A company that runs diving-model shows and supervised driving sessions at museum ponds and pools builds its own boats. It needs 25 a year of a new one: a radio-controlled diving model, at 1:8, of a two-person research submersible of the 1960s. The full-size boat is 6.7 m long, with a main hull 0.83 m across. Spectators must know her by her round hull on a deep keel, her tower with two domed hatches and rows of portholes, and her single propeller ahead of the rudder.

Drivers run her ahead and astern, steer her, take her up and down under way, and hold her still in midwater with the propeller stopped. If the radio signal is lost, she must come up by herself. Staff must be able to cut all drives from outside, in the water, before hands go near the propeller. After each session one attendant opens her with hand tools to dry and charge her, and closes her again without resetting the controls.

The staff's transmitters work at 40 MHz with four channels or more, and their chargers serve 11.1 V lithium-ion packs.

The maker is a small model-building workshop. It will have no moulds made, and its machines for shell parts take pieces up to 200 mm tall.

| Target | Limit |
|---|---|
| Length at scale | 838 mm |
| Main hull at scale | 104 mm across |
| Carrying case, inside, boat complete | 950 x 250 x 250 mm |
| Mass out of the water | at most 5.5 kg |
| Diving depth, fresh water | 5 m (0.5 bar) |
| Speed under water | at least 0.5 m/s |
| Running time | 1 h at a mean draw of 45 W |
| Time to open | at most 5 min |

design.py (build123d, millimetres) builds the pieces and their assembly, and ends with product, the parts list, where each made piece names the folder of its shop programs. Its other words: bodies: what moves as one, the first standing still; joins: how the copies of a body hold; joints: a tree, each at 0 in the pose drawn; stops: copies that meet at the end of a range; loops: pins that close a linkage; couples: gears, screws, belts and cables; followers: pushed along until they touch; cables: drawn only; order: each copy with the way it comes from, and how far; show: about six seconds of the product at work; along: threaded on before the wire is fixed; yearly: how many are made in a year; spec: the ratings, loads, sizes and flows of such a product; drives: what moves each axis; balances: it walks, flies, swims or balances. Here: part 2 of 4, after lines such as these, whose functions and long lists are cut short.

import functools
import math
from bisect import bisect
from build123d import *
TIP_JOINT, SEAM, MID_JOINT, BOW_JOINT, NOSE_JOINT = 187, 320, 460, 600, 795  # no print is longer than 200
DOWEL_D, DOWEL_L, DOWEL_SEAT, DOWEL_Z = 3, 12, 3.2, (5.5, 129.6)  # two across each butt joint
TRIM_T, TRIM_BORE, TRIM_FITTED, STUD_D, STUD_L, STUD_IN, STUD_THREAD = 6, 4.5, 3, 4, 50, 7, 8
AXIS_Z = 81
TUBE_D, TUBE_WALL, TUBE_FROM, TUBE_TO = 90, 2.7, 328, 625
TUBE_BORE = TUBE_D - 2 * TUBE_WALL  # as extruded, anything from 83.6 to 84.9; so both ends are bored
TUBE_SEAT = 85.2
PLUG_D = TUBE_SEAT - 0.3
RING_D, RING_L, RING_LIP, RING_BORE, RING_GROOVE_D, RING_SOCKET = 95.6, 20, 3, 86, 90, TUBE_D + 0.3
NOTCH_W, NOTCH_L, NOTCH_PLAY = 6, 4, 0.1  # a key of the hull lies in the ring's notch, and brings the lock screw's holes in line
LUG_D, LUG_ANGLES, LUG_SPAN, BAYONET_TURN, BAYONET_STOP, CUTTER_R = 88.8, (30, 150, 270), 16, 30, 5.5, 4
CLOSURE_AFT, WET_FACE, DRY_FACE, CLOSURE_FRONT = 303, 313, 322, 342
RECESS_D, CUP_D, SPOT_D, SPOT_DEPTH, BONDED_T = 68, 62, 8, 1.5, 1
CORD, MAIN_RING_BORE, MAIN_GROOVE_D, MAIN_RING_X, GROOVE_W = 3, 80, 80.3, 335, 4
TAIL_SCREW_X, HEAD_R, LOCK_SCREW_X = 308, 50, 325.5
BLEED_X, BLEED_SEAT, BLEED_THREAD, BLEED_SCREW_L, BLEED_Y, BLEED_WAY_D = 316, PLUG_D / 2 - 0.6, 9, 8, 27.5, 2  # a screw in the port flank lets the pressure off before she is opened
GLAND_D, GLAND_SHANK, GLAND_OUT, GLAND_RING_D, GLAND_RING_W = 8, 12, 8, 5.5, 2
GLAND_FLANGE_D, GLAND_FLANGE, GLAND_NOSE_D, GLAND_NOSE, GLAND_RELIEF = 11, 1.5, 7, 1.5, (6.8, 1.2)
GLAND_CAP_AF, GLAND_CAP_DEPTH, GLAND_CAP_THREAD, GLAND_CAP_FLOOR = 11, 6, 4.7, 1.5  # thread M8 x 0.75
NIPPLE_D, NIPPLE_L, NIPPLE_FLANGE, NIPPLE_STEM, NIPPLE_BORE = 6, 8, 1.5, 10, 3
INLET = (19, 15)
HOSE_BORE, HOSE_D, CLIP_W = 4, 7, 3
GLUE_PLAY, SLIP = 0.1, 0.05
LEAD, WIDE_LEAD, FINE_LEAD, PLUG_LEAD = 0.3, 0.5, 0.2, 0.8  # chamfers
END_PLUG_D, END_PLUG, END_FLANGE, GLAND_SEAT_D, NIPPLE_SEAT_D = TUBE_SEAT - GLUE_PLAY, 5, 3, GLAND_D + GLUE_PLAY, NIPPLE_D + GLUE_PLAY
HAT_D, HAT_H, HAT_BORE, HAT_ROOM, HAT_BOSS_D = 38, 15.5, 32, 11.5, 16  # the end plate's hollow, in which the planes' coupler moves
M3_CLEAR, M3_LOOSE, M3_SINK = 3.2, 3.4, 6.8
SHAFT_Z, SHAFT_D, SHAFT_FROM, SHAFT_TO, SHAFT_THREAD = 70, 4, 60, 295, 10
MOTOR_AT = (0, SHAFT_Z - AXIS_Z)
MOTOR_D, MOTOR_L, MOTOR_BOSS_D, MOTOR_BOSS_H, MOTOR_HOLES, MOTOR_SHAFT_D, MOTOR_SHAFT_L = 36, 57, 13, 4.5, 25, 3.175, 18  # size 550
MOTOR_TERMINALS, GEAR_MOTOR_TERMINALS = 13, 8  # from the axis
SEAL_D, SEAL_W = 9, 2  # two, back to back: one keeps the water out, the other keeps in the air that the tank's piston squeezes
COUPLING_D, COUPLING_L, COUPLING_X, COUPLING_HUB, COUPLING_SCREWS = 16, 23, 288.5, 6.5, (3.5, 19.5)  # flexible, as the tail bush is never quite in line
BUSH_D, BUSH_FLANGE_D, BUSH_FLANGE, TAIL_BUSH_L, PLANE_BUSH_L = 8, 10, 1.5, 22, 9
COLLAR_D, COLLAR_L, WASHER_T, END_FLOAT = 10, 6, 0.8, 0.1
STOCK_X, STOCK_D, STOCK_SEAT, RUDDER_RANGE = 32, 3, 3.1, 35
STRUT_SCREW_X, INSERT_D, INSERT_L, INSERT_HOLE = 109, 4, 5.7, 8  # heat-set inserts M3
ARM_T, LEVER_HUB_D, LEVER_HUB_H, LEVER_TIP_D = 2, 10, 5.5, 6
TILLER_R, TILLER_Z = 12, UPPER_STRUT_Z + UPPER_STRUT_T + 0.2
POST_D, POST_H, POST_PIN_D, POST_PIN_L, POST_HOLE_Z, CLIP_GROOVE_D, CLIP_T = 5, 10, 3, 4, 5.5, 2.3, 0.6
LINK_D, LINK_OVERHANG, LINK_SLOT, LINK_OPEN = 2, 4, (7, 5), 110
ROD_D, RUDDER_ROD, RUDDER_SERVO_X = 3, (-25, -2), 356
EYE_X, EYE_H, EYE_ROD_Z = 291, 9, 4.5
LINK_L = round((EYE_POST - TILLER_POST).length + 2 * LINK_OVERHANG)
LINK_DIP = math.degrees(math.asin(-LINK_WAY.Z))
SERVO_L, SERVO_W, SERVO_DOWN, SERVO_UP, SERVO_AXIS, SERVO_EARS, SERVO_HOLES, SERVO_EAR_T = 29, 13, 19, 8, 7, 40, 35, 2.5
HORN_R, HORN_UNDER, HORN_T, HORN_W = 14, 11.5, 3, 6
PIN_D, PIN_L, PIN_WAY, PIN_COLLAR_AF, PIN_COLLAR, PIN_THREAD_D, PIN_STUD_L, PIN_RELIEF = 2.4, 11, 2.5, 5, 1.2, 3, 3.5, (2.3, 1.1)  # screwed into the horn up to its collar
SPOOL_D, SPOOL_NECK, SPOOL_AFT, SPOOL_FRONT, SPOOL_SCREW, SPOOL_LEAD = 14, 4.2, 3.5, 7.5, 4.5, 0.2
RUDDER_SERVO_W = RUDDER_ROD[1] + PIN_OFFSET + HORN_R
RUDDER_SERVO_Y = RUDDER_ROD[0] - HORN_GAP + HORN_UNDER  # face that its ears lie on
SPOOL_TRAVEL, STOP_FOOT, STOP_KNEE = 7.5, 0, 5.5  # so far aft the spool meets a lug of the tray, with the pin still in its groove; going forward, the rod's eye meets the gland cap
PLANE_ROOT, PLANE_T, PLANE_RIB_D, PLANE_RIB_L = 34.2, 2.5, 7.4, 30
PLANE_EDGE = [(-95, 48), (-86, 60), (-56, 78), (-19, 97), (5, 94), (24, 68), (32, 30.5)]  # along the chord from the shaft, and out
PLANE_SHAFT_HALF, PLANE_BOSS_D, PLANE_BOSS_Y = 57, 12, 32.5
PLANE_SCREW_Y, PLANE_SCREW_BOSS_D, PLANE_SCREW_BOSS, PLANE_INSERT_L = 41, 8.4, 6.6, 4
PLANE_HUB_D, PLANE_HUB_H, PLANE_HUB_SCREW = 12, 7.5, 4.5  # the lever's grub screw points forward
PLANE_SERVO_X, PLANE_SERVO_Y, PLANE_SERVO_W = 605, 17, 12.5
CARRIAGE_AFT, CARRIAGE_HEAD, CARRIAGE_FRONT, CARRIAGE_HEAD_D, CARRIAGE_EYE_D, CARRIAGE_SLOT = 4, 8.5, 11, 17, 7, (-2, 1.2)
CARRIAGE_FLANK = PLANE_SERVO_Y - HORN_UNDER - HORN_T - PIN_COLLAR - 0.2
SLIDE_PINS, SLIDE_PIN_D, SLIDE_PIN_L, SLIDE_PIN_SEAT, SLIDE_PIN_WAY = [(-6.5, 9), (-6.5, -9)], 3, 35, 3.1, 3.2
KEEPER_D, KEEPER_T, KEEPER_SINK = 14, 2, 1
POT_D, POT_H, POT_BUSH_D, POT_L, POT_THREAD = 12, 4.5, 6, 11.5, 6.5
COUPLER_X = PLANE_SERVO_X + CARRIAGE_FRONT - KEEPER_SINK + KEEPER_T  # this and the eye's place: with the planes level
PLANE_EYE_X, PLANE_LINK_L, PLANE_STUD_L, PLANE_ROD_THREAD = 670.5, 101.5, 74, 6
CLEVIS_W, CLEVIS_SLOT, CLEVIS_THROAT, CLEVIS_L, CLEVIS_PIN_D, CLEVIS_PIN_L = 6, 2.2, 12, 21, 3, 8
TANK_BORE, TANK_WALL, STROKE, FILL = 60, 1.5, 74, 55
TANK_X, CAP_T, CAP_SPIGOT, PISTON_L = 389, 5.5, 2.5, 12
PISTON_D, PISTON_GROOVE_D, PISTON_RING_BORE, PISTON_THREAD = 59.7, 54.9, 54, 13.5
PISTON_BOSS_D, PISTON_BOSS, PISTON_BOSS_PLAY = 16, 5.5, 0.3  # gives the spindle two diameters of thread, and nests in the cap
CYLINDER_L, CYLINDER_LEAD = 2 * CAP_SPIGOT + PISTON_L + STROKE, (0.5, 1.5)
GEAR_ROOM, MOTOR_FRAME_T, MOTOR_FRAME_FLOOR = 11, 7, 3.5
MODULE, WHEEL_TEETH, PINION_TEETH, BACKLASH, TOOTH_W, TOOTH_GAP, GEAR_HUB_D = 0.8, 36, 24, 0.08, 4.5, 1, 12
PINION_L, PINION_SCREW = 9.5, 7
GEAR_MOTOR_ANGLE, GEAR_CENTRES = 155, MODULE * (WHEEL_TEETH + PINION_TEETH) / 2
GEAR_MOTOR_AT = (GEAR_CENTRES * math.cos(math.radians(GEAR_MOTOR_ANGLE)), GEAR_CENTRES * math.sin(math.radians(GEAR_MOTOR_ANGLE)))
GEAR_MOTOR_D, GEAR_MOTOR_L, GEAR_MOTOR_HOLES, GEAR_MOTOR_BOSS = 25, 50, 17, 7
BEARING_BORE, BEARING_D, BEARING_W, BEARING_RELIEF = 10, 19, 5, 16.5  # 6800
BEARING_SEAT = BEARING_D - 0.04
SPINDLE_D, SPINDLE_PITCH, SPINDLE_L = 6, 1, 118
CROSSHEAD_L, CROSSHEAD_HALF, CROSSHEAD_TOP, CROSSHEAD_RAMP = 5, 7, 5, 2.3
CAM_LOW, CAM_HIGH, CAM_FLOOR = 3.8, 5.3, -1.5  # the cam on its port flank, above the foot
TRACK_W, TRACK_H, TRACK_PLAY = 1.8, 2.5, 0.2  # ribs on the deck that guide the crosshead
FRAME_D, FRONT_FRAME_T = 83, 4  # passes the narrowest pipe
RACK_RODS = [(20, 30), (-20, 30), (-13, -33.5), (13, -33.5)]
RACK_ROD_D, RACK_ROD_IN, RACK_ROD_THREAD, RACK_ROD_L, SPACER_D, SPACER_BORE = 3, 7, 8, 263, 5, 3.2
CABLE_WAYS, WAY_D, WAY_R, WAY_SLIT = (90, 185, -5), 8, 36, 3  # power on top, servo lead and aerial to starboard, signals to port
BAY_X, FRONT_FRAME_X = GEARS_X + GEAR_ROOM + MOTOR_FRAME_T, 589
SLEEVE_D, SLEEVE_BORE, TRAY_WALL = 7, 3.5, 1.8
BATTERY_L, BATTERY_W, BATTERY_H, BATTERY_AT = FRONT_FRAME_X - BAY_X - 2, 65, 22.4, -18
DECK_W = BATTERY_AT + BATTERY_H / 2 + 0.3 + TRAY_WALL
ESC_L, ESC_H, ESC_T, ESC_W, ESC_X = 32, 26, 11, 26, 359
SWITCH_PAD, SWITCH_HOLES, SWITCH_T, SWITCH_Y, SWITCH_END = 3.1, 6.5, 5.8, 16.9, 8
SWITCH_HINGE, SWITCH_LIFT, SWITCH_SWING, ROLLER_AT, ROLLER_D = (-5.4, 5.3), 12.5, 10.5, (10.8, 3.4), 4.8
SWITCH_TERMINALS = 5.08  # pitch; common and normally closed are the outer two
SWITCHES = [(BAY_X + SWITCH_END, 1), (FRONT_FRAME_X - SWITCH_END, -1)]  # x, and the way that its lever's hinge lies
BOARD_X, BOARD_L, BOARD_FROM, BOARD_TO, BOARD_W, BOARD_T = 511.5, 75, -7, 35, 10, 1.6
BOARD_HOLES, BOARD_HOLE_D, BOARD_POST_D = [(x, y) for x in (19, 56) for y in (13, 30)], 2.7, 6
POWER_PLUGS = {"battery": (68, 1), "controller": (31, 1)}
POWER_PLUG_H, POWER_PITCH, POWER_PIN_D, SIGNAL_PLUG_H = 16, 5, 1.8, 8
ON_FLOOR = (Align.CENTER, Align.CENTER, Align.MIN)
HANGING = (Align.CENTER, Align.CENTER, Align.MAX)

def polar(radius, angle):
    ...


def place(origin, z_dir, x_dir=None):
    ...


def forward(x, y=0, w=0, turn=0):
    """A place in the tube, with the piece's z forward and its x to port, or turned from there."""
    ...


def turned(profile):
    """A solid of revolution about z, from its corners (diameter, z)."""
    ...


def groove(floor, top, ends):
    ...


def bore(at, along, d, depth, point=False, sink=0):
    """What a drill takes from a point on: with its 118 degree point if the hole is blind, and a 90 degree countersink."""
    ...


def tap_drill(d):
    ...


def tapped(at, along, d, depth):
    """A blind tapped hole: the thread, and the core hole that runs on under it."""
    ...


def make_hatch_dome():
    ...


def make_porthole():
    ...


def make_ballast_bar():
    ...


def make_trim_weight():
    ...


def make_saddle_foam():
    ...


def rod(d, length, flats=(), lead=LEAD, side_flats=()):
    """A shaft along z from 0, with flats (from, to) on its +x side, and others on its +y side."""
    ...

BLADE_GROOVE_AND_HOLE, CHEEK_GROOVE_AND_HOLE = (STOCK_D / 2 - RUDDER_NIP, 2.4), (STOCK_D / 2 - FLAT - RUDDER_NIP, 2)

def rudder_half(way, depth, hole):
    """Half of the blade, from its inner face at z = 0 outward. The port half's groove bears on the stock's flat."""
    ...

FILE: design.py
def make_rudder_blade():
    return rudder_half(1, *BLADE_GROOVE_AND_HOLE)


def make_rudder_cheek():
    return rudder_half(-1, *CHEEK_GROOVE_AND_HOLE)


def plane(side):
    """A bow plane about its shaft, which lies in a rib on top."""
    edge = [(x, side * y) for x, y in PLANE_EDGE]
    with BuildPart() as blade:
        with BuildSketch(Plane.XY.offset(-PLANE_RIB_D / 2)) as plan:
            with BuildLine():
                Spline(*edge)
                Polyline(edge[-1], (PLANE_RIB_D, side * PLANE_ROOT), (-PLANE_RIB_D, side * (PLANE_ROOT + 1.5)), edge[0])
            make_face()
            fillet([plan.vertices().sort_by(Axis.X)[k] for k in (0, -1)], 2)
        extrude(amount=PLANE_T, dir=(0, 0, 1))
        with BuildSketch(Plane((0, side * PLANE_ROOT, 0), x_dir=(1, 0, 0), z_dir=(0, side, 0))):
            Circle(PLANE_RIB_D / 2 - 0.1)
            with Locations((0, side * PLANE_RIB_D / 4)):
                Rectangle(PLANE_RIB_D - 0.2, PLANE_RIB_D / 2)
        extrude(amount=PLANE_RIB_L)
        with Locations((0, side * PLANE_SCREW_Y, PLANE_SCREW_BOSS)):
            Cylinder(PLANE_SCREW_BOSS_D / 2, PLANE_SCREW_BOSS + PLANE_RIB_D / 2 - 1, align=HANGING)
        add(bore((0, side * PLANE_ROOT, 0), (0, side, 0), SHAFT_D + SLIP, PLANE_SHAFT_HALF - PLANE_ROOT + 1, point=True), mode=Mode.SUBTRACT)
        add(bore((0, side * PLANE_SCREW_Y, 0), (0, 0, 1), M3_CLEAR, PLANE_SCREW_BOSS), mode=Mode.SUBTRACT)
        add(bore((0, side * PLANE_SCREW_Y, PLANE_SCREW_BOSS), (0, 0, -1), INSERT_D, PLANE_INSERT_L), mode=Mode.SUBTRACT)
    return blade.part


def make_starboard_plane():
    return plane(-1)


def make_port_plane():
    return plane(1)


def lever_plan(reach, hub_d):
    with BuildSketch() as plan:
        lean = math.degrees(math.asin((hub_d - LEVER_TIP_D) / 2 / reach))
        hx, hy = polar(hub_d / 2, 90 - lean)
        tx, ty = polar(LEVER_TIP_D / 2, 90 - lean)
        with BuildLine():
            ThreePointArc((hx, hy), (-hub_d / 2, 0), (hx, -hy))
            Line((hx, -hy), (reach + tx, -ty))
            ThreePointArc((reach + tx, -ty), (reach + LEVER_TIP_D / 2, 0), (reach + tx, ty))
            Line((reach + tx, ty), (hx, hy))
        make_face()
    return plan.sketch


def lever(reach, tip_hole, hub_h, hub_d=LEVER_HUB_D):
    """An arm along +x on a round hub."""
    with BuildPart() as arm:
        with BuildSketch():
            add(lever_plan(reach, hub_d))
        extrude(amount=ARM_T)
        Cylinder(hub_d / 2, hub_h, align=ON_FLOOR)
        add(bore((reach, 0, 0), (0, 0, 1), tip_hole, ARM_T), mode=Mode.SUBTRACT)
    return arm.part


LEVER_SCREW_Z = LEVER_HUB_H / 2


def make_tiller():
    with BuildPart() as tiller:
        add(lever(TILLER_R, POST_PIN_D + SLIP, LEVER_HUB_H))
        add(bore((0, 0, 0), (0, 0, 1), STOCK_D + SLIP, LEVER_HUB_H), mode=Mode.SUBTRACT)
        add(bore((0, 0, LEVER_SCREW_Z), (-1, 0, 0), 3, LEVER_HUB_D), mode=Mode.SUBTRACT)
    return tiller.part


def make_plane_lever():
    with BuildPart() as arm:
        add(lever(HORN_R, CLEVIS_PIN_D + SLIP, PLANE_HUB_H, PLANE_HUB_D))
        add(bore((0, 0, 0), (0, 0, 1), SHAFT_D + SLIP, PLANE_HUB_H), mode=Mode.SUBTRACT)
        add(bore((0, 0, PLANE_HUB_SCREW), (0, -1, 0), 3, PLANE_HUB_D), mode=Mode.SUBTRACT)
    return arm.part


def make_rod_eye():
    with BuildPart() as eye:
        add(lever(TILLER_R, POST_PIN_D + SLIP, EYE_H))
        add(bore((-LEVER_HUB_D / 2, 0, EYE_ROD_Z), (1, 0, 0), ROD_D + SLIP, LEVER_HUB_D + 1), mode=Mode.SUBTRACT)
        add(bore((0, 0, EYE_ROD_Z), (0, 0, 1), 3, EYE_H), mode=Mode.SUBTRACT)
    return eye.part


CLIP_Z = -ARM_T - 0.1 - CLIP_T
CLIP_GROOVE = (CLIP_Z - 0.05, CLIP_Z + CLIP_T)
POST_PROFILE = [(POST_PIN_D - 2 * FINE_LEAD, -POST_PIN_L), (POST_PIN_D, FINE_LEAD - POST_PIN_L), (POST_PIN_D, 0), (POST_D, 0), (POST_D, POST_H)]
POST_THREAD, POST_WAY = POST_H - POST_HOLE_Z + 0.5, Vector(polar(1, LINK_DIP)[0], 0, -polar(1, LINK_DIP)[1])


def make_swivel_post():
    with BuildPart() as post:
        add(turned([(0, -POST_PIN_L), *POST_PROFILE, (0, POST_H)]))
        add(turned(groove(CLIP_GROOVE_D, POST_D, CLIP_GROOVE)), mode=Mode.SUBTRACT)
        add(tapped((0, 0, POST_H), (0, 0, -1), 3, POST_THREAD), mode=Mode.SUBTRACT)
        add(bore(Vector(0, 0, POST_HOLE_Z) - POST_WAY * POST_D, POST_WAY, LINK_D + SLIP, 2 * POST_D), mode=Mode.SUBTRACT)
    return post.part


def make_rudder_link():
    return rod(LINK_D, LINK_L, lead=FINE_LEAD)


RUDDER_ROD_FROM, RUDDER_ROD_TO = EYE_X - LEVER_HUB_D / 2, RUDDER_SERVO_X + SPOOL_FRONT
PLANE_ROD_FROM, PLANE_ROD_TO = COUPLER_X + POT_L - PLANE_ROD_THREAD + 0.5, PLANE_EYE_X + LEVER_HUB_D / 2


def make_rudder_rod():
    return rod(ROD_D, RUDDER_ROD_TO - RUDDER_ROD_FROM)


def make_plane_rod():
    return rod(ROD_D, PLANE_ROD_TO - PLANE_ROD_FROM)


def make_spool():
    """Sits on the rudder rod; the servo's pin runs in its groove, which is at z = 0."""
    half, rim = PIN_WAY / 2, SPOOL_D - 2 * SPOOL_LEAD
    with BuildPart() as spool:
        add(turned([(ROD_D + SLIP, -SPOOL_AFT), (SPOOL_D, -SPOOL_AFT), (SPOOL_D, -half - SPOOL_LEAD), (rim, -half), (SPOOL_NECK, -half),
                    (SPOOL_NECK, half), (rim, half), (SPOOL_D, half + SPOOL_LEAD), (SPOOL_D, SPOOL_FRONT), (ROD_D + SLIP, SPOOL_FRONT)]))
        add(bore((0, 0, SPOOL_SCREW), (1, 0, 0), 3, SPOOL_D), mode=Mode.SUBTRACT)
    return spool.part


PIN_TIP = PIN_COLLAR + PIN_L
PIN_PROFILE = [(PIN_D - 2 * FINE_LEAD, PIN_TIP), (PIN_D, PIN_TIP - FINE_LEAD), (PIN_D, PIN_COLLAR)]
PIN_STUD = [(PIN_THREAD_D - 2 * LEAD, -PIN_STUD_L), (PIN_THREAD_D, LEAD - PIN_STUD_L), (PIN_THREAD_D, 0)]


def make_drive_pin():
    """Its collar bears on the horn, at z = 0."""
    with BuildPart() as pin:
        with BuildSketch():
            RegularPolygon(PIN_COLLAR_AF / 2, 6, major_radius=False)
        extrude(amount=PIN_COLLAR)
        add(turned([(0, -PIN_STUD_L), *PIN_STUD, *PIN_PROFILE[::-1], (0, PIN_TIP)]))
        add(turned(groove(PIN_RELIEF[0], PIN_COLLAR_AF, (-PIN_RELIEF[1], 0))), mode=Mode.SUBTRACT)
    return pin.part


def make_carriage():
    """Slides on two pins of the front frame. The servo's pin runs in its closed slot, at z = 0, and its head carries the keeper."""
    side, high = SLIDE_PINS[0]
    with BuildPart() as carriage:
        with BuildSketch(Plane.XY.offset(-CARRIAGE_AFT)):
            with Locations((side, 0)):
                SlotCenterToCenter(2 * high, CARRIAGE_EYE_D, rotation=90)
                Rectangle(CARRIAGE_FLANK - side, 2 * high, align=(Align.MIN, Align.CENTER))
        extrude(amount=CARRIAGE_AFT + CARRIAGE_FRONT)
        add(bore((0, 0, CARRIAGE_HEAD), (0, 0, 1), CARRIAGE_HEAD_D, CARRIAGE_FRONT - CARRIAGE_HEAD))
        add(bore((0, 0, CARRIAGE_FRONT), (0, 0, -1), KEEPER_D + 2 * GLUE_PLAY, KEEPER_SINK), mode=Mode.SUBTRACT)
        with Locations(*SLIDE_PINS):
            Hole(SLIDE_PIN_WAY / 2)
        with BuildSketch(Plane.YZ):
            with Locations((sum(CARRIAGE_SLOT) / 2, 0)):
                SlotCenterToCenter(CARRIAGE_SLOT[1] - CARRIAGE_SLOT[0], PIN_WAY)
        extrude(amount=CARRIAGE_HEAD_D, both=True, mode=Mode.SUBTRACT)
    return carriage.part


def bush_profile(length):
    return [(BUSH_FLANGE_D, -BUSH_FLANGE), (BUSH_FLANGE_D, 0), (BUSH_D, 0), (BUSH_D, length - WIDE_LEAD), (BUSH_D - 2 * WIDE_LEAD, length)]


def bush(length):
    return turned([(SHAFT_D + SLIP, -BUSH_FLANGE), *bush_profile(length), (SHAFT_D + SLIP, length)])


def make_tail_bush():
    return bush(TAIL_BUSH_L)


def make_plane_bush():
    return bush(PLANE_BUSH_L)


def make_collar():
    with BuildPart() as collar:
        add(ring(SHAFT_D + SLIP, COLLAR_D, COLLAR_L))
        add(bore((0, 0, COLLAR_L / 2), (1, 0, 0), 3, COLLAR_D), mode=Mode.SUBTRACT)
    return collar.part


# ---- Pressure hull. These pieces lie along z, with x to port and y up.
TUBE_L, TUBE_LEAD, MOUTH_L = TUBE_TO - TUBE_FROM, (0.6, 1.7), CLOSURE_FRONT - TUBE_FROM + 1
TUBE_MOUTH = [(TUBE_SEAT + 2 * TUBE_LEAD[0], 0), (TUBE_SEAT, TUBE_LEAD[1]), (TUBE_SEAT, MOUTH_L), (TUBE_BORE, MOUTH_L + 1)]
TUBE_END = [(TUBE_SEAT + 2 * LEAD, TUBE_L), (TUBE_SEAT, TUBE_L - LEAD), (TUBE_SEAT, TUBE_L - END_PLUG - 0.5), (TUBE_BORE, TUBE_L - END_PLUG - 1.5)]


def make_pressure_tube():
    return turned([(TUBE_D, 0), (TUBE_D, TUBE_L), *TUBE_END, *TUBE_MOUTH[::-1]])


HAT_TOP = HAT_ROOM + GLAND_SHANK
END_PLATE_WET = [(HAT_BOSS_D, HAT_TOP), (HAT_BOSS_D, HAT_H), (HAT_D, HAT_H), (HAT_D, END_FLANGE), (TUBE_D, END_FLANGE)]
END_PLATE_DRY = [(END_PLUG_D - 2 * WIDE_LEAD, -END_PLUG), (END_PLUG_D, WIDE_LEAD - END_PLUG), (END_PLUG_D, 0), (TUBE_D, 0)]
END_PLATE_ROOM = [(HAT_BORE + 2 * WIDE_LEAD, -END_PLUG), (HAT_BORE, WIDE_LEAD - END_PLUG), (HAT_BORE, HAT_ROOM)]


def make_end_plate():
    """Round in every feature, so that it may be cemented in at any angle."""
    return turned([(GLAND_SEAT_D, HAT_TOP), *END_PLATE_WET, *END_PLATE_DRY[::-1], *END_PLATE_ROOM, (GLAND_SEAT_D, HAT_ROOM)])


def bayonet_ways(to):
    """The ring's bore with a way for each lug, from the gap where it goes in to so many degrees past its place when locked."""
    with BuildSketch() as ways:
        Circle(RING_BORE / 2)
        for angle in LUG_ANGLES:
            SlotArc(Edge.make_circle(RING_GROOVE_D / 2 - CUTTER_R, start_angle=angle - BAYONET_TURN - LUG_GAP, end_angle=angle + to), 2 * CUTTER_R)
    return ways.sketch


LUG_GAP, RING_SHOULDER = LUG_SPAN / 2 + 2, TUBE_FROM - SEAM
RING_INSIDE = [(RING_SOCKET + 2 * WIDE_LEAD, RING_L), (RING_SOCKET, RING_L - WIDE_LEAD), (RING_SOCKET, RING_SHOULDER), (RING_BORE, RING_SHOULDER), (RING_BORE, 0)]


def make_bayonet_ring():
    """The lugs go in through three gaps, and turn behind the lip until they meet the ends of their grooves."""
    with BuildPart() as collar:
        add(turned([(RING_D, 0), (RING_D, RING_L), *RING_INSIDE]))
        with BuildSketch():
            add(bayonet_ways(LUG_GAP - BAYONET_TURN))
        extrude(amount=RING_LIP, mode=Mode.SUBTRACT)
        with BuildSketch(Plane.XY.offset(RING_LIP)):
            add(bayonet_ways(BAYONET_STOP))
        extrude(amount=RING_SHOULDER - RING_LIP, mode=Mode.SUBTRACT)
        with Locations((0, RING_D / 2, RING_L)):
            Box(NOTCH_W, 10, NOTCH_L, align=HANGING, mode=Mode.SUBTRACT)
        add(bore((0, RING_BORE / 2 - 1, LOCK_SCREW_X - SEAM), (0, 1, 0), M3_LOOSE, 10), mode=Mode.SUBTRACT)
    return collar.part


LUG_FROM, LUG_TO = SEAM + RING_LIP + 0.15, TUBE_FROM - 0.1
MOTOR_SEAT_D, MOTOR_SEAT_H, LOCK_THREAD = MOTOR_BOSS_D + 0.1, MOTOR_BOSS_H + 0.1, 7.2
MAIN_GROOVE = (MAIN_RING_X - GROOVE_W / 2, MAIN_RING_X + GROOVE_W / 2)
MOTOR_SCREWS = [(MOTOR_AT[0] + side * MOTOR_HOLES / 2, MOTOR_AT[1]) for side in (-1, 1)]


def lug_gaps():
    """Centre arcs (radius, from, to) of the cuts that leave three lugs of the closure's rib."""
    margin = LUG_SPAN / 2 + 4.5
    return [(PLUG_D / 2 + CUTTER_R + 0.02, angle + margin, angle + 120 - margin) for angle in LUG_ANGLES]


def make_closure():
    """Of aluminium, which leads the motor's heat into the water. Its z is the boat's x."""
    with BuildPart() as closure:
        add(turned([(0, WET_FACE), (RECESS_D, WET_FACE), (RECESS_D, CLOSURE_AFT), (PLUG_D - 2 * PLUG_LEAD, CLOSURE_AFT), (PLUG_D, CLOSURE_AFT + PLUG_LEAD),
                    (PLUG_D, LUG_FROM), (LUG_D, LUG_FROM), (LUG_D, LUG_TO), (PLUG_D, LUG_TO), *groove(MAIN_GROOVE_D, PLUG_D, MAIN_GROOVE),
                    (PLUG_D, CLOSURE_FRONT - PLUG_LEAD), (PLUG_D - 2 * PLUG_LEAD, CLOSURE_FRONT), (CUP_D, CLOSURE_FRONT), (CUP_D, DRY_FACE), (0, DRY_FACE)]))
        with BuildSketch(Plane.XY.offset(LUG_FROM)):
            for radius, start, end in lug_gaps():
                SlotArc(Edge.make_circle(radius, start_angle=start, end_angle=end), 2 * CUTTER_R)
        extrude(amount=LUG_TO - LUG_FROM, mode=Mode.SUBTRACT)
        with Locations((*MOTOR_AT, DRY_FACE)):
            CounterBoreHole(SEAL_D / 2, MOTOR_SEAT_D / 2, MOTOR_SEAT_H)
        add(bore((*RUDDER_ROD, WET_FACE), (0, 0, 1), GLAND_SEAT_D, DRY_FACE - WET_FACE), mode=Mode.SUBTRACT)
        for at in MOTOR_SCREWS:
            add(bore((*at, WET_FACE), (0, 0, 1), M3_CLEAR, DRY_FACE - WET_FACE), mode=Mode.SUBTRACT)
            add(bore((*at, WET_FACE), (0, 0, 1), SPOT_D, SPOT_DEPTH), mode=Mode.SUBTRACT)
        with Locations(INLET):
            Hole(NIPPLE_SEAT_D / 2, 2 * DRY_FACE)
        for y, w in RACK_RODS:
            add(tapped((y, w, CLOSURE_FRONT), (0, 0, -1), RACK_ROD_D, RACK_ROD_THREAD), mode=Mode.SUBTRACT)
        for side in (-1, 1):
            add(bore((0, side * (RECESS_D / 2 - 1), TAIL_SCREW_X), (0, side, 0), 3, 12), mode=Mode.SUBTRACT)
        add(tapped((0, PLUG_D / 2, LOCK_SCREW_X), (0, -1, 0), 3, LOCK_THREAD), mode=Mode.SUBTRACT)
        # The bleed screw's seat, and its way in to the dry side
        add(bore((BLEED_SEAT, 0, BLEED_X), (1, 0, 0), SPOT_D, 2), mode=Mode.SUBTRACT)
        add(bore((BLEED_SEAT, 0, BLEED_X), (-1, 0, 0), 3, BLEED_THREAD), mode=Mode.SUBTRACT)
        add(bore((BLEED_SEAT, 0, BLEED_X), (-1, 0, 0), tap_drill(3), BLEED_SEAT - BLEED_Y + 1, point=True), mode=Mode.SUBTRACT)
        add(bore((BLEED_Y, 0, DRY_FACE), (0, 0, -1), BLEED_WAY_D, DRY_FACE - BLEED_X), mode=Mode.SUBTRACT)
    return closure.part


GLAND_THREAD = (GLAND_FLANGE + GLAND_RELIEF[1], GLAND_OUT - GLAND_NOSE)
GLAND_WET = [(GLAND_NOSE_D, GLAND_OUT), (GLAND_NOSE_D, GLAND_THREAD[1]), (GLAND_D, GLAND_THREAD[1] - WIDE_LEAD), (GLAND_D, GLAND_FLANGE), (GLAND_FLANGE_D, GLAND_FLANGE)]
GLAND_DRY = [(GLAND_D, 0), (GLAND_D, LEAD - GLAND_SHANK), (GLAND_D - 2 * LEAD, -GLAND_SHANK)]

def make_gland():
    """Guides a push rod. It is bonded in up to its flange, at z = 0; the O-ring lies in its wet end, and is changed by unscrewing the cap."""
    with BuildPart() as gland:
        add(turned([(GLAND_RING_D, GLAND_OUT), *GLAND_WET, (GLAND_FLANGE_D, 0), *GLAND_DRY, (ROD_D + SLIP, -GLAND_SHANK),
                    (ROD_D + SLIP, GLAND_OUT - GLAND_RING_W), (GLAND_RING_D, GLAND_OUT - GLAND_RING_W)]))
        add(turned(groove(GLAND_RELIEF[0], GLAND_FLANGE_D, (GLAND_FLANGE, GLAND_THREAD[0]))), mode=Mode.SUBTRACT)
    return gland.part


def make_gland_cap():
    """Its floor, at z = 0, is screwed down on the gland's end."""
    with BuildPart() as cap:
        with BuildSketch(Plane.XY.offset(-GLAND_CAP_DEPTH)):
            RegularPolygon(GLAND_CAP_AF / 2, 6, major_radius=False)
        extrude(amount=GLAND_CAP_DEPTH + GLAND_CAP_FLOOR)
        add(bore((0, 0, -GLAND_CAP_DEPTH), (0, 0, 1), GLAND_D, GLAND_CAP_THREAD), mode=Mode.SUBTRACT)
        add(bore((0, 0, -GLAND_CAP_DEPTH), (0, 0, 1), tap_drill(GLAND_D), GLAND_CAP_DEPTH), mode=Mode.SUBTRACT)
        Hole(M3_CLEAR / 2)
    return cap.part


NIPPLE_FLANGE_D, NIPPLE_STEM_D = 8, 4.8
NIPPLE_TIP = NIPPLE_FLANGE + NIPPLE_STEM
NIPPLE_SHANK = [(NIPPLE_D - 2 * LEAD, -NIPPLE_L), (NIPPLE_D, LEAD - NIPPLE_L), (NIPPLE_D, 0), (NIPPLE_FLANGE_D, 0), (NIPPLE_FLANGE_D, NIPPLE_FLANGE)]
NIPPLE_NECK_D, NIPPLE_NECK = NIPPLE_STEM_D - 0.5, (NIPPLE_FLANGE, NIPPLE_TIP - 4)
NIPPLE_BARB = [(NIPPLE_STEM_D, NIPPLE_TIP - 3), (HOSE_BORE, NIPPLE_TIP)]


def make_nipple():
    return turned([(NIPPLE_BORE, -NIPPLE_L), *NIPPLE_SHANK, *groove(NIPPLE_NECK_D, NIPPLE_STEM_D, NIPPLE_NECK)[1:], *NIPPLE_BARB, (NIPPLE_BORE, NIPPLE_TIP)])


# ---- Dive tank and rack
def frame_plan():
    """Outline of every frame of the rack. The leads are laid into keyholes, which keep them off the tube as the rack slides and turns."""
    with BuildSketch() as plan:
        Circle(FRAME_D / 2)
        for angle in CABLE_WAYS:
            with Locations(polar(WAY_R, angle)):
                Circle(WAY_D / 2, mode=Mode.SUBTRACT)
                Rectangle(WAY_D, WAY_SLIT, rotation=angle, align=(Align.MIN, Align.CENTER), mode=Mode.SUBTRACT)
    return plan.sketch


def frame(thickness):
    with BuildPart() as plate:
        with BuildSketch():
            add(frame_plan())
            with Locations(*RACK_RODS):
                Circle(M3_CLEAR / 2, mode=Mode.SUBTRACT)
        extrude(amount=thickness)
    return plate.part


SPIGOT_D, BREATHER, BREATHER_D = TANK_BORE - GLUE_PLAY, (0, -22), 4
NEST_D, NEST_FLOOR = PISTON_BOSS_D + 2 * PISTON_BOSS_PLAY, CAP_T + CAP_SPIGOT - PISTON_BOSS - PISTON_BOSS_PLAY


def make_tank_cap():
    with BuildPart() as cap:
        add(frame(CAP_T))
        add(turned([(0, CAP_T), (SPIGOT_D, CAP_T), (SPIGOT_D, CAP_T + CAP_SPIGOT - WIDE_LEAD), (SPIGOT_D - 2 * WIDE_LEAD, CAP_T + CAP_SPIGOT), (0, CAP_T + CAP_SPIGOT)]))
        add(bore((*INLET, 0), (0, 0, 1), NIPPLE_SEAT_D, CAP_T + CAP_SPIGOT), mode=Mode.SUBTRACT)
        add(bore((0, 0, NEST_FLOOR), (0, 0, 1), NEST_D, CAP_T + CAP_SPIGOT), mode=Mode.SUBTRACT)
    return cap.part


def make_drive_cap():
    with BuildPart() as cap:
        add(frame(CAP_T))
        add(turned([(0, 0), (SPIGOT_D, 0), (SPIGOT_D, WIDE_LEAD - CAP_SPIGOT), (SPIGOT_D - 2 * WIDE_LEAD, -CAP_SPIGOT), (0, -CAP_SPIGOT)]))
        with Locations((0, 0, CAP_T)):
            CounterBoreHole(BEARING_RELIEF / 2, BEARING_SEAT / 2, BEARING_W)
        with Locations(BREATHER):
            Hole(BREATHER_D / 2)
    return cap.part


GEAR_MOTOR_PILOT, GEAR_MOTOR_POCKET = GEAR_MOTOR_BOSS + 0.1, GEAR_MOTOR_D + 0.4
GEAR_MOTOR_SCREWS = [tuple(c + o for c, o in zip(GEAR_MOTOR_AT, polar(side * GEAR_MOTOR_HOLES / 2, GEAR_MOTOR_ANGLE + 90))) for side in (-1, 1)]


def make_motor_frame():
    with BuildPart() as plate:
        add(frame(MOTOR_FRAME_T))
        add(bore((0, 0, 0), (0, 0, 1), BEARING_RELIEF, MOTOR_FRAME_T), mode=Mode.SUBTRACT)
        add(bore((0, 0, 0), (0, 0, 1), BEARING_SEAT, BEARING_W), mode=Mode.SUBTRACT)
        with Locations((*GEAR_MOTOR_AT, MOTOR_FRAME_T)):
            CounterBoreHole(GEAR_MOTOR_PILOT / 2, GEAR_MOTOR_POCKET / 2, MOTOR_FRAME_T - MOTOR_FRAME_FLOOR)
        for y, w in GEAR_MOTOR_SCREWS:
            add(bore((y, w, 0), (0, 0, 1), M3_CLEAR, MOTOR_FRAME_T, sink=M3_SINK), mode=Mode.SUBTRACT)
    return plate.part


def make_tank_cylinder():
    """Bored from end to end out of thicker pipe."""
    outside = TANK_BORE + 2 * TANK_WALL
    return turned([(TANK_BORE, 0), (outside, 0), (outside, CYLINDER_L), (TANK_BORE + 2 * CYLINDER_LEAD[0], CYLINDER_L), (TANK_BORE, CYLINDER_L - CYLINDER_LEAD[1])])


PISTON_GROOVE, PISTON_HOLE = ((PISTON_L - GROOVE_W) / 2, (PISTON_L + GROOVE_W) / 2), PISTON_THREAD + 2


def make_piston():
    with BuildPart() as piston:
        add(turned([(0, -PISTON_BOSS), (PISTON_BOSS_D, -PISTON_BOSS), (PISTON_BOSS_D, 0), (PISTON_D, 0), *groove(PISTON_GROOVE_D, PISTON_D, PISTON_GROOVE), (PISTON_D, PISTON_L), (0, PISTON_L)]))
        add(bore((0, 0, PISTON_L), (0, 0, -1), SPINDLE_D, PISTON_THREAD), mode=Mode.SUBTRACT)
        add(bore((0, 0, PISTON_L), (0, 0, -1), tap_drill(SPINDLE_D), PISTON_HOLE), mode=Mode.SUBTRACT)
    return piston.part


def spur_gear(teeth):
    """Involute teeth of 20 degrees, one of them on +x."""
    pitch = MODULE * teeth / 2
    base, root, tip = pitch * math.cos(math.radians(20)), pitch - 1.25 * MODULE, pitch + MODULE

    def half(r):
        involute = [math.tan(a) - a for a in (math.radians(20), math.acos(min(base / r, 1)))]
        return math.degrees((math.pi * MODULE / 2 - BACKLASH) / (2 * pitch) + involute[0] - involute[1])

    radii = [root, *(max(base, root + 0.2) + (tip - max(base, root + 0.2)) * k / 4 for k in range(5))]
    with BuildSketch() as gear:
        with BuildLine():
            Polyline(*[polar(r, 360 * k / teeth + side * half(r)) for k in range(teeth) for side in (-1, 1) for r in radii[::-side]], close=True)
        make_face()
    return gear.sketch


JOURNAL_D, JOURNAL_L, PINION_BORE = BEARING_BORE + 0.006, BEARING_W - 0.2, SHAFT_D + 0.02  # k5 for the bearings


def make_tank_wheel():
    """The spindle's nut. Its shoulders bear on the inner rings of two ball bearings."""
    with BuildPart() as wheel:
        with BuildSketch(Plane.XY.offset(TOOTH_GAP)):
            add(spur_gear(WHEEL_TEETH))
        extrude(amount=TOOTH_W)
        add(turned([(0, -JOURNAL_L), (JOURNAL_D - 2 * LEAD, -JOURNAL_L), (JOURNAL_D, LEAD - JOURNAL_L), (JOURNAL_D, 0), (GEAR_HUB_D, 0), (GEAR_HUB_D, GEAR_ROOM),
                    (JOURNAL_D, GEAR_ROOM), (JOURNAL_D, GEAR_ROOM + JOURNAL_L - LEAD), (JOURNAL_D - 2 * LEAD, GEAR_ROOM + JOURNAL_L), (0, GEAR_ROOM + JOURNAL_L)]))
        Hole(SPINDLE_D / 2)
    return wheel.part


def make_tank_pinion():
    with BuildPart() as pinion:
        with BuildSketch():
            add(spur_gear(PINION_TEETH))
        extrude(amount=TOOTH_W)
        Cylinder(GEAR_HUB_D / 2, PINION_L, align=ON_FLOOR)
        Hole(PINION_BORE / 2)
        add(bore((0, 0, PINION_SCREW), (1, 0, 0), 3, GEAR_HUB_D), mode=Mode.SUBTRACT)
    return pinion.part


def crosshead_plan():
    foot = DECK_W + 0.25
    with BuildSketch() as plan:
        with Locations((0, (CROSSHEAD_TOP + foot) / 2)):
            RectangleRounded(2 * CROSSHEAD_HALF, CROSSHEAD_TOP - foot, 0.8)
    return plan.sketch


CAM_LINE = [(CAM_LOW, 0), (CAM_HIGH, CROSSHEAD_RAMP), (CAM_HIGH, CROSSHEAD_L - CROSSHEAD_RAMP), (CAM_LOW, CROSSHEAD_L)]


def make_crosshead():
    """Its foot slides in a track on the deck, which keeps the spindle from turning. The ramps of its cam lift the limit switches' rollers."""
    with BuildPart() as head:
        with BuildSketch():
            add(crosshead_plan())
        extrude(amount=CROSSHEAD_L)
        with BuildSketch(Plane.XZ.offset(-CAM_FLOOR)):
            Polygon(*CAM_LINE, (CROSSHEAD_HALF, CROSSHEAD_L), (CROSSHEAD_HALF, 0), align=None)
        extrude(amount=CROSSHEAD_TOP - CAM_FLOOR, dir=(0, 1, 0), mode=Mode.SUBTRACT)
        Hole(SPINDLE_D / 2)
        add(bore((0, 0, CROSSHEAD_L / 2), (-1, 0, 0), 3, CROSSHEAD_HALF), mode=Mode.SUBTRACT)
    return head.part


SPACER_LENGTHS = {"Aft spacer": TANK_X - CLOSURE_FRONT, "Gear spacer": GEAR_ROOM, "Fore spacer": FRONT_FRAME_X - BAY_X}


def make_spacer(name):
    return ring(SPACER_BORE, SPACER_D, SPACER_LENGTHS[name])


SERVO_EAR_HOLES = [SERVO_AXIS - SERVO_L / 2 + side * SERVO_HOLES / 2 for side in (1, -1)]  # along the case, from its output
SERVO_WALL, SERVO_PILOT, SHELF_T, SHELF_WINDOW = 6, 1.6, 2, 20


def make_aft_tray():
    """A shelf for the speed controller that hangs on the upper rods, with a wall under it for the rudder servo, which slides into its fork from below with its lead on."""
    length, wall_foot = TANK_X - CLOSURE_FRONT, RUDDER_SERVO_W - SERVO_W / 2
    servo_z, shelf_end = RUDDER_SERVO_X - CLOSURE_FRONT, ESC_X + ESC_L / 2 + 1 - CLOSURE_FRONT
    with BuildPart() as tray:
        with BuildSketch():
            with Locations((0, ESC_W)):
                Rectangle(2 * RACK_RODS[0][0] + 3, SHELF_T, align=(Align.CENTER, Align.MAX))
            with Locations((RUDDER_SERVO_Y, wall_foot)):
                Rectangle(SERVO_WALL, ESC_W - wall_foot, align=Align.MIN)
            with Locations(*RACK_RODS[:2]):
                Rectangle(3, RACK_RODS[0][1] - ESC_W, align=(Align.CENTER, Align.MAX))
                Circle(SLEEVE_D / 2)
                Circle(SLEEVE_BORE / 2, mode=Mode.SUBTRACT)
        extrude(amount=length)
        stop = servo_z - SPOOL_AFT - SPOOL_TRAVEL
        with BuildSketch(Plane.YZ.offset(RUDDER_SERVO_Y)):  # the spool's stop
            Polygon((STOP_FOOT, 0), (wall_foot, 0), (wall_foot, 2 * stop), (STOP_KNEE, stop), (STOP_FOOT, stop), align=None)
        extrude(amount=SERVO_WALL, dir=(1, 0, 0))
        with Locations((2, ESC_W, shelf_end)):
            Box(SHELF_WINDOW, 3 * SHELF_T, length, align=ON_FLOOR, mode=Mode.SUBTRACT)  # for the motor's leads
        with Locations((RUDDER_SERVO_Y, RUDDER_SERVO_W, servo_z + SERVO_L / 2 - SERVO_AXIS)):
            Box(3 * SERVO_WALL, SERVO_W + 0.5, SERVO_L + 0.5, mode=Mode.SUBTRACT)
        for offset in SERVO_EAR_HOLES:
            add(bore((RUDDER_SERVO_Y, RUDDER_SERVO_W, servo_z - offset), (1, 0, 0), SERVO_PILOT, SERVO_WALL), mode=Mode.SUBTRACT)
    return tray.part


BATTERY_LEAD, BATTERY_SLOT = (577, -14), 8
SWITCH_PILOT = (1.6, 3.9)  # diameter, depth
SWITCH_PILOTS = [(SWITCH_Y, DECK_W + SWITCH_PAD, x + side * SWITCH_HOLES / 2 - BAY_X) for x, _ in SWITCHES for side in (-1, 1)]


def make_battery_tray():
    """A sleeve for the battery on the lower rods. Its top is the deck for crosshead, limit switches and board."""
    length = FRONT_FRAME_X - BAY_X
    with BuildPart() as tray:
        with BuildSketch():
            with Locations((0, BATTERY_AT)):
                SlotOverall(BATTERY_W + 0.6 + 2 * TRAY_WALL, BATTERY_H + 0.6 + 2 * TRAY_WALL)
            with Locations(*[(side * (CROSSHEAD_HALF + TRACK_PLAY + TRACK_W / 2), DECK_W) for side in (-1, 1)]):
                Rectangle(TRACK_W, 2 * TRACK_H)
            with Locations(*RACK_RODS[2:]):
                Circle(SLEEVE_D / 2)
                Circle(SLEEVE_BORE / 2, mode=Mode.SUBTRACT)
        extrude(amount=length)
        for x, _ in SWITCHES:
            with Locations((SWITCH_Y, DECK_W - 1, x - BAY_X)):
                Box(6, SWITCH_PAD + 1, 12, align=(Align.CENTER, Align.MIN, Align.CENTER))
        for x, y in BOARD_HOLES:
            add(bore((y, BOARD_W, BOARD_X + x - BAY_X), (0, -1, 0), BOARD_POST_D, BOARD_W - BATTERY_AT - 5))
        with BuildSketch():
            with Locations((0, BATTERY_AT)):
                SlotOverall(BATTERY_W + 0.6, BATTERY_H + 0.6)
        extrude(amount=length, mode=Mode.SUBTRACT)
        with BuildSketch(Plane((BATTERY_LEAD[1], DECK_W + 1, length), x_dir=(0, 0, 1), z_dir=(0, -1, 0))):
            SlotCenterToCenter(2 * (FRONT_FRAME_X - BATTERY_LEAD[0]), BATTERY_SLOT)
        extrude(amount=5, mode=Mode.SUBTRACT)
        for at in SWITCH_PILOTS:
            add(bore(at, (0, -1, 0), *SWITCH_PILOT, point=True), mode=Mode.SUBTRACT)
        for x, y in BOARD_HOLES:
            add(bore((y, BOARD_W, BOARD_X + x - BAY_X), (0, -1, 0), 2, 8), mode=Mode.SUBTRACT)
    return tray.part


def make_front_frame():
    """Shuts the battery in, and carries the receiver, the carriage's pins and, on a wall, the planes' servo."""
    servo_w, servo_z = PLANE_SERVO_W, PLANE_SERVO_X - FRONT_FRAME_X
    middle = servo_w + SERVO_AXIS - SERVO_L / 2
    with BuildPart() as plate:
        add(frame(FRONT_FRAME_T))
        with Locations(*SLIDE_PINS):
            Hole(SLIDE_PIN_SEAT / 2)
        with Locations((PLANE_SERVO_Y, middle, 0)):
            Box(SERVO_WALL, SERVO_EARS + 1, servo_z + SERVO_W / 2, align=(Align.MIN, Align.CENTER, Align.MIN))
        with Locations((PLANE_SERVO_Y, middle, servo_z + 1)):
            Box(3 * SERVO_WALL, SERVO_L + 0.5, SERVO_W + 2.5, mode=Mode.SUBTRACT)
        for offset in SERVO_EAR_HOLES:
            add(bore((PLANE_SERVO_Y, servo_w + offset, servo_z), (1, 0, 0), SERVO_PILOT, SERVO_WALL), mode=Mode.SUBTRACT)
    return plate.part


def make_control_board():
    with BuildPart() as board:
        with BuildSketch():
            with Locations((BOARD_L / 2, (BOARD_FROM + BOARD_TO) / 2)):
                Rectangle(BOARD_L, BOARD_TO - BOARD_FROM)
            with Locations(*BOARD_HOLES):
                Circle(BOARD_HOLE_D / 2, mode=Mode.SUBTRACT)
            with Locations(*POWER_PLUGS.values()):
                with GridLocations(POWER_PITCH, 0, 2, 1):
                    Circle(POWER_PIN_D / 2, mode=Mode.SUBTRACT)
        extrude(amount=BOARD_T)
    return board.part


# ---- Bought parts
def ring(inside, outside, length):
    return turned([(inside, 0), (outside, 0), (outside, length), (inside, length)])


def shank(d, length):
    return [(d, 0.1 * d - length), (0.8 * d, -length), (0, -length)]


def socket(part, d, top):
    with BuildPart() as screw:
        add(part)
        with BuildSketch(Plane.XY.offset(top)):
            RegularPolygon(d / 2, 6, major_radius=False)
        extrude(amount=-0.6 * d, mode=Mode.SUBTRACT)
    return screw.part


def make_cap_screw(d, length):
    return socket(turned([(0, d), (1.5 * d + 1, d), (1.5 * d + 1, 0), (d, 0), *shank(d, length)]), 0.8 * d, d)


def make_countersunk_screw(d, length):
    return socket(turned([(0, 0), (2.24 * d, 0), (d, -0.62 * d), *shank(d, length)]), 2 * d / 3, 0)


def cross_recess(d):
    with BuildPart() as recess:
        with Locations((0, 0, 0.8 * d)):
            for angle in (0, 90):
                Box(d, 0.25 * d, 0.8 * d, rotation=(0, 0, angle))
    return recess.part


def make_pan_screw(d, length):
    with BuildPart() as screw:
        add(turned([(0, 0.8 * d), (1.2 * d, 0.8 * d), (2 * d, 0.35 * d), (2 * d, 0), (d, 0), *shank(d, length)]))
        add(cross_recess(d), mode=Mode.SUBTRACT)
    return screw.part


def make_tapping_screw(d, length):
    with BuildPart() as screw:
        add(turned([(0, 0.83 * d), (1.3 * d, 0.83 * d), (1.9 * d, 0.48 * d), (1.9 * d, 0), (d, 0), (d, 0.8 * d - length), (0.2 * d, -length), (0, -length)]))
        add(cross_recess(d), mode=Mode.SUBTRACT)
    return screw.part


def make_insert(d, length):
    return turned([(d, 0), (d + 1, 0), (d + 1, -length), (d, -length)])


def make_grub_screw(length):
    return socket(turned([(0, 0), (3, 0), *shank(3, length)]), 1.5, 0)


def make_lock_nut(d):
    flats, hexagon, height = {3: (5.5, 2.4, 4), 4: (7, 3.2, 5)}[d]
    with BuildPart() as nut:
        with BuildSketch():
            RegularPolygon(flats / 2, 6, major_radius=False)
            Circle(d / 2, mode=Mode.SUBTRACT)
        extrude(amount=hexagon)
        add(turned([(d, hexagon), (0.95 * flats, hexagon), (0.8 * flats, height), (d, height)]))
    return nut.part


def make_studding(d, length):
    return turned([(0, 0), (d, 0), *shank(d, length)])


def make_o_ring(inside, cord):
    with BuildPart() as o_ring:
        Torus((inside + cord) / 2, cord / 2)
    return o_ring.part


def make_e_clip():
    with BuildPart() as clip:
        add(ring(CLIP_GROOVE_D, 6, CLIP_T))
        Box(4, 0.85 * CLIP_GROOVE_D, 2, align=(Align.MIN, Align.CENTER, Align.CENTER), mode=Mode.SUBTRACT)
    return clip.part


def make_disc(d, height):
    return turned([(0, 0), (d, 0), (d, height), (0, height)])


def make_headed_pin(d, length):
    return turned([(0, 1), (d + 2, 1), (d + 2, 0), (d, 0), *shank(d, length)])


CLEVIS_CLIP_Z = -CLEVIS_W - 0.1 - CLIP_T


def make_clevis_pin():
    with BuildPart() as pin:
        add(make_headed_pin(CLEVIS_PIN_D, CLEVIS_PIN_L))
        add(turned(groove(CLIP_GROOVE_D, CLEVIS_W, (CLEVIS_CLIP_Z - 0.05, CLEVIS_CLIP_Z + CLIP_T))), mode=Mode.SUBTRACT)
    return pin.part


def make_clevis():
    """Its pin lies along x, its shank along z."""
    with BuildPart() as clevis:
        Box(CLEVIS_W, CLEVIS_W, CLEVIS_THROAT + 3, align=ON_FLOOR)
        Cylinder(CLEVIS_W / 2, CLEVIS_W, rotation=(0, 90, 0))
        Cylinder(CLEVIS_W / 2 - 0.25, CLEVIS_L, align=ON_FLOOR)
        Box(CLEVIS_SLOT, 2 * CLEVIS_W, 2 * CLEVIS_THROAT, mode=Mode.SUBTRACT)
        Cylinder((CLEVIS_PIN_D + SLIP) / 2, 2 * CLEVIS_W, rotation=(0, 90, 0), mode=Mode.SUBTRACT)
        add(bore((0, 0, CLEVIS_THROAT), (0, 0, 1), ROD_D, CLEVIS_L), mode=Mode.SUBTRACT)
    return clevis.part


def make_pot_magnet():
    """Its face is at z = 0."""
    return turned([(0, 0), (POT_D, 0), (POT_D, POT_H), (POT_BUSH_D, POT_H), (POT_BUSH_D, POT_L), (ROD_D, POT_L), (ROD_D, POT_L - POT_THREAD), (0, POT_L - POT_THREAD)])


def make_coupling():
    """Two hubs, and slits from all four sides in turn between them."""
    with BuildPart() as coupling:
        add(ring(MOTOR_SHAFT_D + 0.02, COUPLING_D, COUPLING_L))
        add(bore((0, 0, 0), (0, 0, 1), SHAFT_D + 0.02, COUPLING_L - COUPLING_HUB), mode=Mode.SUBTRACT)
        for z in COUPLING_SCREWS:
            add(bore((0, 0, z), (1, 0, 0), 3, COUPLING_D), mode=Mode.SUBTRACT)
        for k in range(4):
            with Locations(Location((0, 0, COUPLING_L / 2 + 2 * k - 3), (0, 0, 90 * k))):
                with Locations((COUPLING_D / 4, 0)):
                    Box(COUPLING_D, COUPLING_D + 1, 0.6, mode=Mode.SUBTRACT)
    return coupling.part


def make_lip_seal():
    """Open toward the pressure, at z = 0."""
    return turned([(SEAL_D, 0), (SEAL_D, SEAL_W), (3.8, SEAL_W), (2.9, 0.6), (3.6, 0), (5, 0), (5, 1.1), (7.4, 1.1), (7.4, 0)])


def make_motor():
    """The front face lies on z = 0, the can below it."""
    with BuildPart() as motor:
        add(turned([(0, -MOTOR_L - 3), (10, -MOTOR_L - 3), (10, -MOTOR_L), (MOTOR_D - 1.5, -MOTOR_L), (MOTOR_D, 0.75 - MOTOR_L), (MOTOR_D, -1), (MOTOR_D - 2, 0),
                    (MOTOR_BOSS_D, 0), (MOTOR_BOSS_D, MOTOR_BOSS_H), (MOTOR_SHAFT_D + 0.05, MOTOR_BOSS_H), (MOTOR_SHAFT_D + 0.05, -MOTOR_L), (0, -MOTOR_L)]))
        for side in (-1, 1):
            add(bore((side * MOTOR_HOLES / 2, 0, 0), (0, 0, -1), 3, 4), mode=Mode.SUBTRACT)
            with Locations((side * MOTOR_D / 2, 0, 14 - MOTOR_L)):
                Box(3, 12, 5, mode=Mode.SUBTRACT)  # cooling window
            with Locations((side * MOTOR_TERMINALS, 0, -MOTOR_L)):
                Box(0.6, 4, 5, align=HANGING)  # terminal
    return motor.part


def make_motor_shaft():
    start = 0.5 - MOTOR_L
    with BuildPart() as shaft:
        with Locations((0, 0, start)):
            add(rod(MOTOR_SHAFT_D, MOTOR_SHAFT_L - start, [(MOTOR_SHAFT_L - start - 7, MOTOR_SHAFT_L - start)]))
    return shaft.part


def make_gear_motor():
    with BuildPart() as motor:
        add(turned([(0, -GEAR_MOTOR_L), (GEAR_MOTOR_D - 0.6, -GEAR_MOTOR_L), (GEAR_MOTOR_D - 0.6, -19), (GEAR_MOTOR_D, -19), (GEAR_MOTOR_D, 0),
                    (GEAR_MOTOR_BOSS, 0), (GEAR_MOTOR_BOSS, 2.5), (SHAFT_D + SLIP, 2.5), (SHAFT_D + SLIP, -8.5), (0, -8.5)]))
        for side in (-1, 1):
            add(bore((side * GEAR_MOTOR_HOLES / 2, 0, 0), (0, 0, -1), 3, 6), mode=Mode.SUBTRACT)
            with Locations((0, side * GEAR_MOTOR_TERMINALS, -GEAR_MOTOR_L)):
                Box(2, 0.5, 3, align=HANGING)  # terminal
    return motor.part


def make_gear_motor_shaft():
    with BuildPart() as shaft:
        with Locations((0, 0, -8)):
            add(rod(SHAFT_D, 20, [(11, 20)]))
    return shaft.part


def make_servo():
    """The ears lie on z = 0; the output is on the z axis, the case's long end at -x."""
    middle = SERVO_AXIS - SERVO_L / 2
    with BuildPart() as servo:
        with BuildSketch(Plane.XY.offset(-SERVO_DOWN)):
            with Locations((middle, 0)):
                RectangleRounded(SERVO_L, SERVO_W, 1)
        extrude(amount=SERVO_DOWN + SERVO_UP)
        with Locations((middle, 0, 0)):
            Box(SERVO_EARS, SERVO_W - 1, SERVO_EAR_T, align=ON_FLOOR)
        Cylinder(5.5, SERVO_UP + 1.5, align=ON_FLOOR)
        add(bore((0, 0, 3.5), (0, 0, 1), 4.9, SERVO_UP), mode=Mode.SUBTRACT)
        with Locations(*[(x, 0) for x in SERVO_EAR_HOLES]):
            Hole(1.1)
    return servo.part


def make_servo_horn():
    """The servo's output with its arm, which lies along +x."""
    with BuildPart() as horn:
        add(turned([(0, 4), (4.8, 4), (4.8, SERVO_UP + 1.7), (7, SERVO_UP + 1.7), (7, HORN_UNDER + HORN_T), (4, HORN_UNDER + HORN_T), (3.4, HORN_UNDER + HORN_T + 0.5), (0, HORN_UNDER + HORN_T + 0.5)]))
        with BuildSketch(Plane.XY.offset(HORN_UNDER)):
            SlotCenterPoint((HORN_R / 2, 0), (HORN_R, 0), HORN_W)
            with Locations((HORN_R, 0)):
                Circle(PIN_THREAD_D / 2, mode=Mode.SUBTRACT)
        extrude(amount=HORN_T)
    return horn.part


def make_limit_switch():
    """Lies on z = 0, with its lever toward +y."""
    with BuildPart() as case:
        with Locations((0, 1.75, 0)):
            Box(12.8, 6.5, SWITCH_T, align=ON_FLOOR)
        with Locations((-SWITCH_HOLES / 2, 0), (SWITCH_HOLES / 2, 0)):
            Hole(1.03)
        with Locations((*SWITCH_HINGE, SWITCH_T / 2)):
            Cylinder(0.65, 3.4, mode=Mode.SUBTRACT)
        with Locations(*[(x, -3.25, SWITCH_T / 2) for x in (-SWITCH_TERMINALS, 0, SWITCH_TERMINALS)]):
            Box(0.5, 3.5, 1.2)  # terminals
    return case.part


def make_switch_lever():
    with BuildPart() as arm:
        with Locations(Location((*SWITCH_HINGE, SWITCH_T / 2), (0, 0, SWITCH_LIFT))):
            Cylinder(0.6, 3.2)
            Box(ROLLER_AT[0] + 0.5, 0.3, 3.2, align=(Align.MIN, Align.CENTER, Align.CENTER))
            with Locations(ROLLER_AT):
                Cylinder(ROLLER_D / 2, 3.2)
                Box(1, ROLLER_AT[1], 3.2, align=(Align.CENTER, Align.MAX, Align.CENTER))
    return arm.part


def make_battery():
    with BuildPart() as pack:
        with BuildSketch():
            SlotOverall(BATTERY_W, BATTERY_H)
        extrude(amount=BATTERY_L)
    return pack.part


def make_case(length, width, height):
    with BuildPart() as case:
        Box(length, width, height, align=ON_FLOOR)
        fillet(case.edges().filter_by(Axis.Z), 0.8)
    return case.part


def make_speed_controller():
    with BuildPart() as controller:
        add(make_case(ESC_L, ESC_H, ESC_T))
        with Locations((0, 0, ESC_T)):
            with GridLocations(0, 3, 1, 6):
                Box(ESC_L - 8, 1.5, 3, align=HANGING, mode=Mode.SUBTRACT)  # heat sink
    return controller.part


def make_plug(length, width, height):
    """A keyed socket for the board with its plug in it."""
    with BuildPart() as plug:
        Box(length, width, 0.7 * height, align=ON_FLOOR)
        chamfer(plug.edges().filter_by(Axis.Z).group_by(Axis.X)[0], 1)
        Box(length - 1.6, width - 1.2, height, align=ON_FLOOR)
    return plug.part


HOSE_FROM, HOSE_TO = DRY_FACE + NIPPLE_FLANGE, TANK_X - NIPPLE_FLANGE


if __name__ == "__main__":
    UP, DOWN, AHEAD, ASTERN, PORT, STARBOARD = (0, 0, 1), (0, 0, -1), (1, 0, 0), (-1, 0, 0), (0, 1, 0), (0, -1, 0)
    HERE = Location()

    def grub(frame, z, seat, length, way=AHEAD):
        """Place of a grub screw that lies across a hub at z, with its tip so far from the axis."""
        return frame * place(Vector(0, 0, z) + Vector(way) * (seat + length), way)

    def across(x):
        return place((x, 0, 0), AHEAD, PORT)

    def on_shaft(x):
        return forward(x, *MOTOR_AT, 90)

    def switch_place(x, way):
        """The two switches face each other, so one lies on its back."""
        return place((x, SWITCH_Y, AXIS_Z + DECK_W + SWITCH_PAD + SWITCH_T * (way < 0)), (0, 0, way), (-way, 0, 0))

    def on_board(x, y):
        return Location((BOARD_X + x, y, AXIS_Z + BOARD_W + BOARD_T))

    porthole, dome, bar, saddle = make_porthole(), make_hatch_dome(), make_ballast_bar(), make_saddle_foam()
    post, rod_eye, collar, gland, gland_cap, nipple, plane_bush = make_swivel_post(), make_rod_eye(), make_collar(), make_gland(), make_gland_cap(), make_nipple(), make_plane_bush()
    servo, horn, pin, switch, switch_lever = make_servo(), make_servo_horn(), make_drive_pin(), make_limit_switch(), make_switch_lever()
    short_grub, long_grub, longest_grub, e_clip, rod_ring = make_grub_screw(3), make_grub_screw(4), make_grub_screw(5), make_e_clip(), make_o_ring(ROD_D, 1.5)
    hull_screw, strut_screw, gear_motor_screw, strap_screw = (make_countersunk_screw(*size) for size in ((3, 16), (3, 12), (3, 8), (2.5, 10)))
    servo_screw, switch_screw, board_screw = (make_tapping_screw(*size) for size in ((2, 8), (2, 9.5), (2.5, 8)))
    rudder_screw, strut_insert, plane_insert = make_pan_screw(2, 5), make_insert(3, INSERT_L), make_insert(3, PLANE_INSERT_L)
    motor_screw, bonded_seal, lip_seal, thrust_washer = make_cap_screw(3, 12), ring(3.1, 7.5, BONDED_T), make_lip_seal(), ring(4.3, 9, WASHER_T)
    trim_weight, trim_stud, trim_nut, dowel = make_trim_weight(), make_studding(STUD_D, STUD_L), make_lock_nut(STUD_D), rod(DOWEL_D, DOWEL_L)
    clevis, clevis_pin, slide_pin = make_clevis(), make_clevis_pin(), make_headed_pin(SLIDE_PIN_D, SLIDE_PIN_L)
    rack_rod, rack_nut, hose_clip = make_studding(RACK_ROD_D, RACK_ROD_L), make_lock_nut(RACK_ROD_D), ring(HOSE_D - 0.2, HOSE_D + 1, CLIP_W)
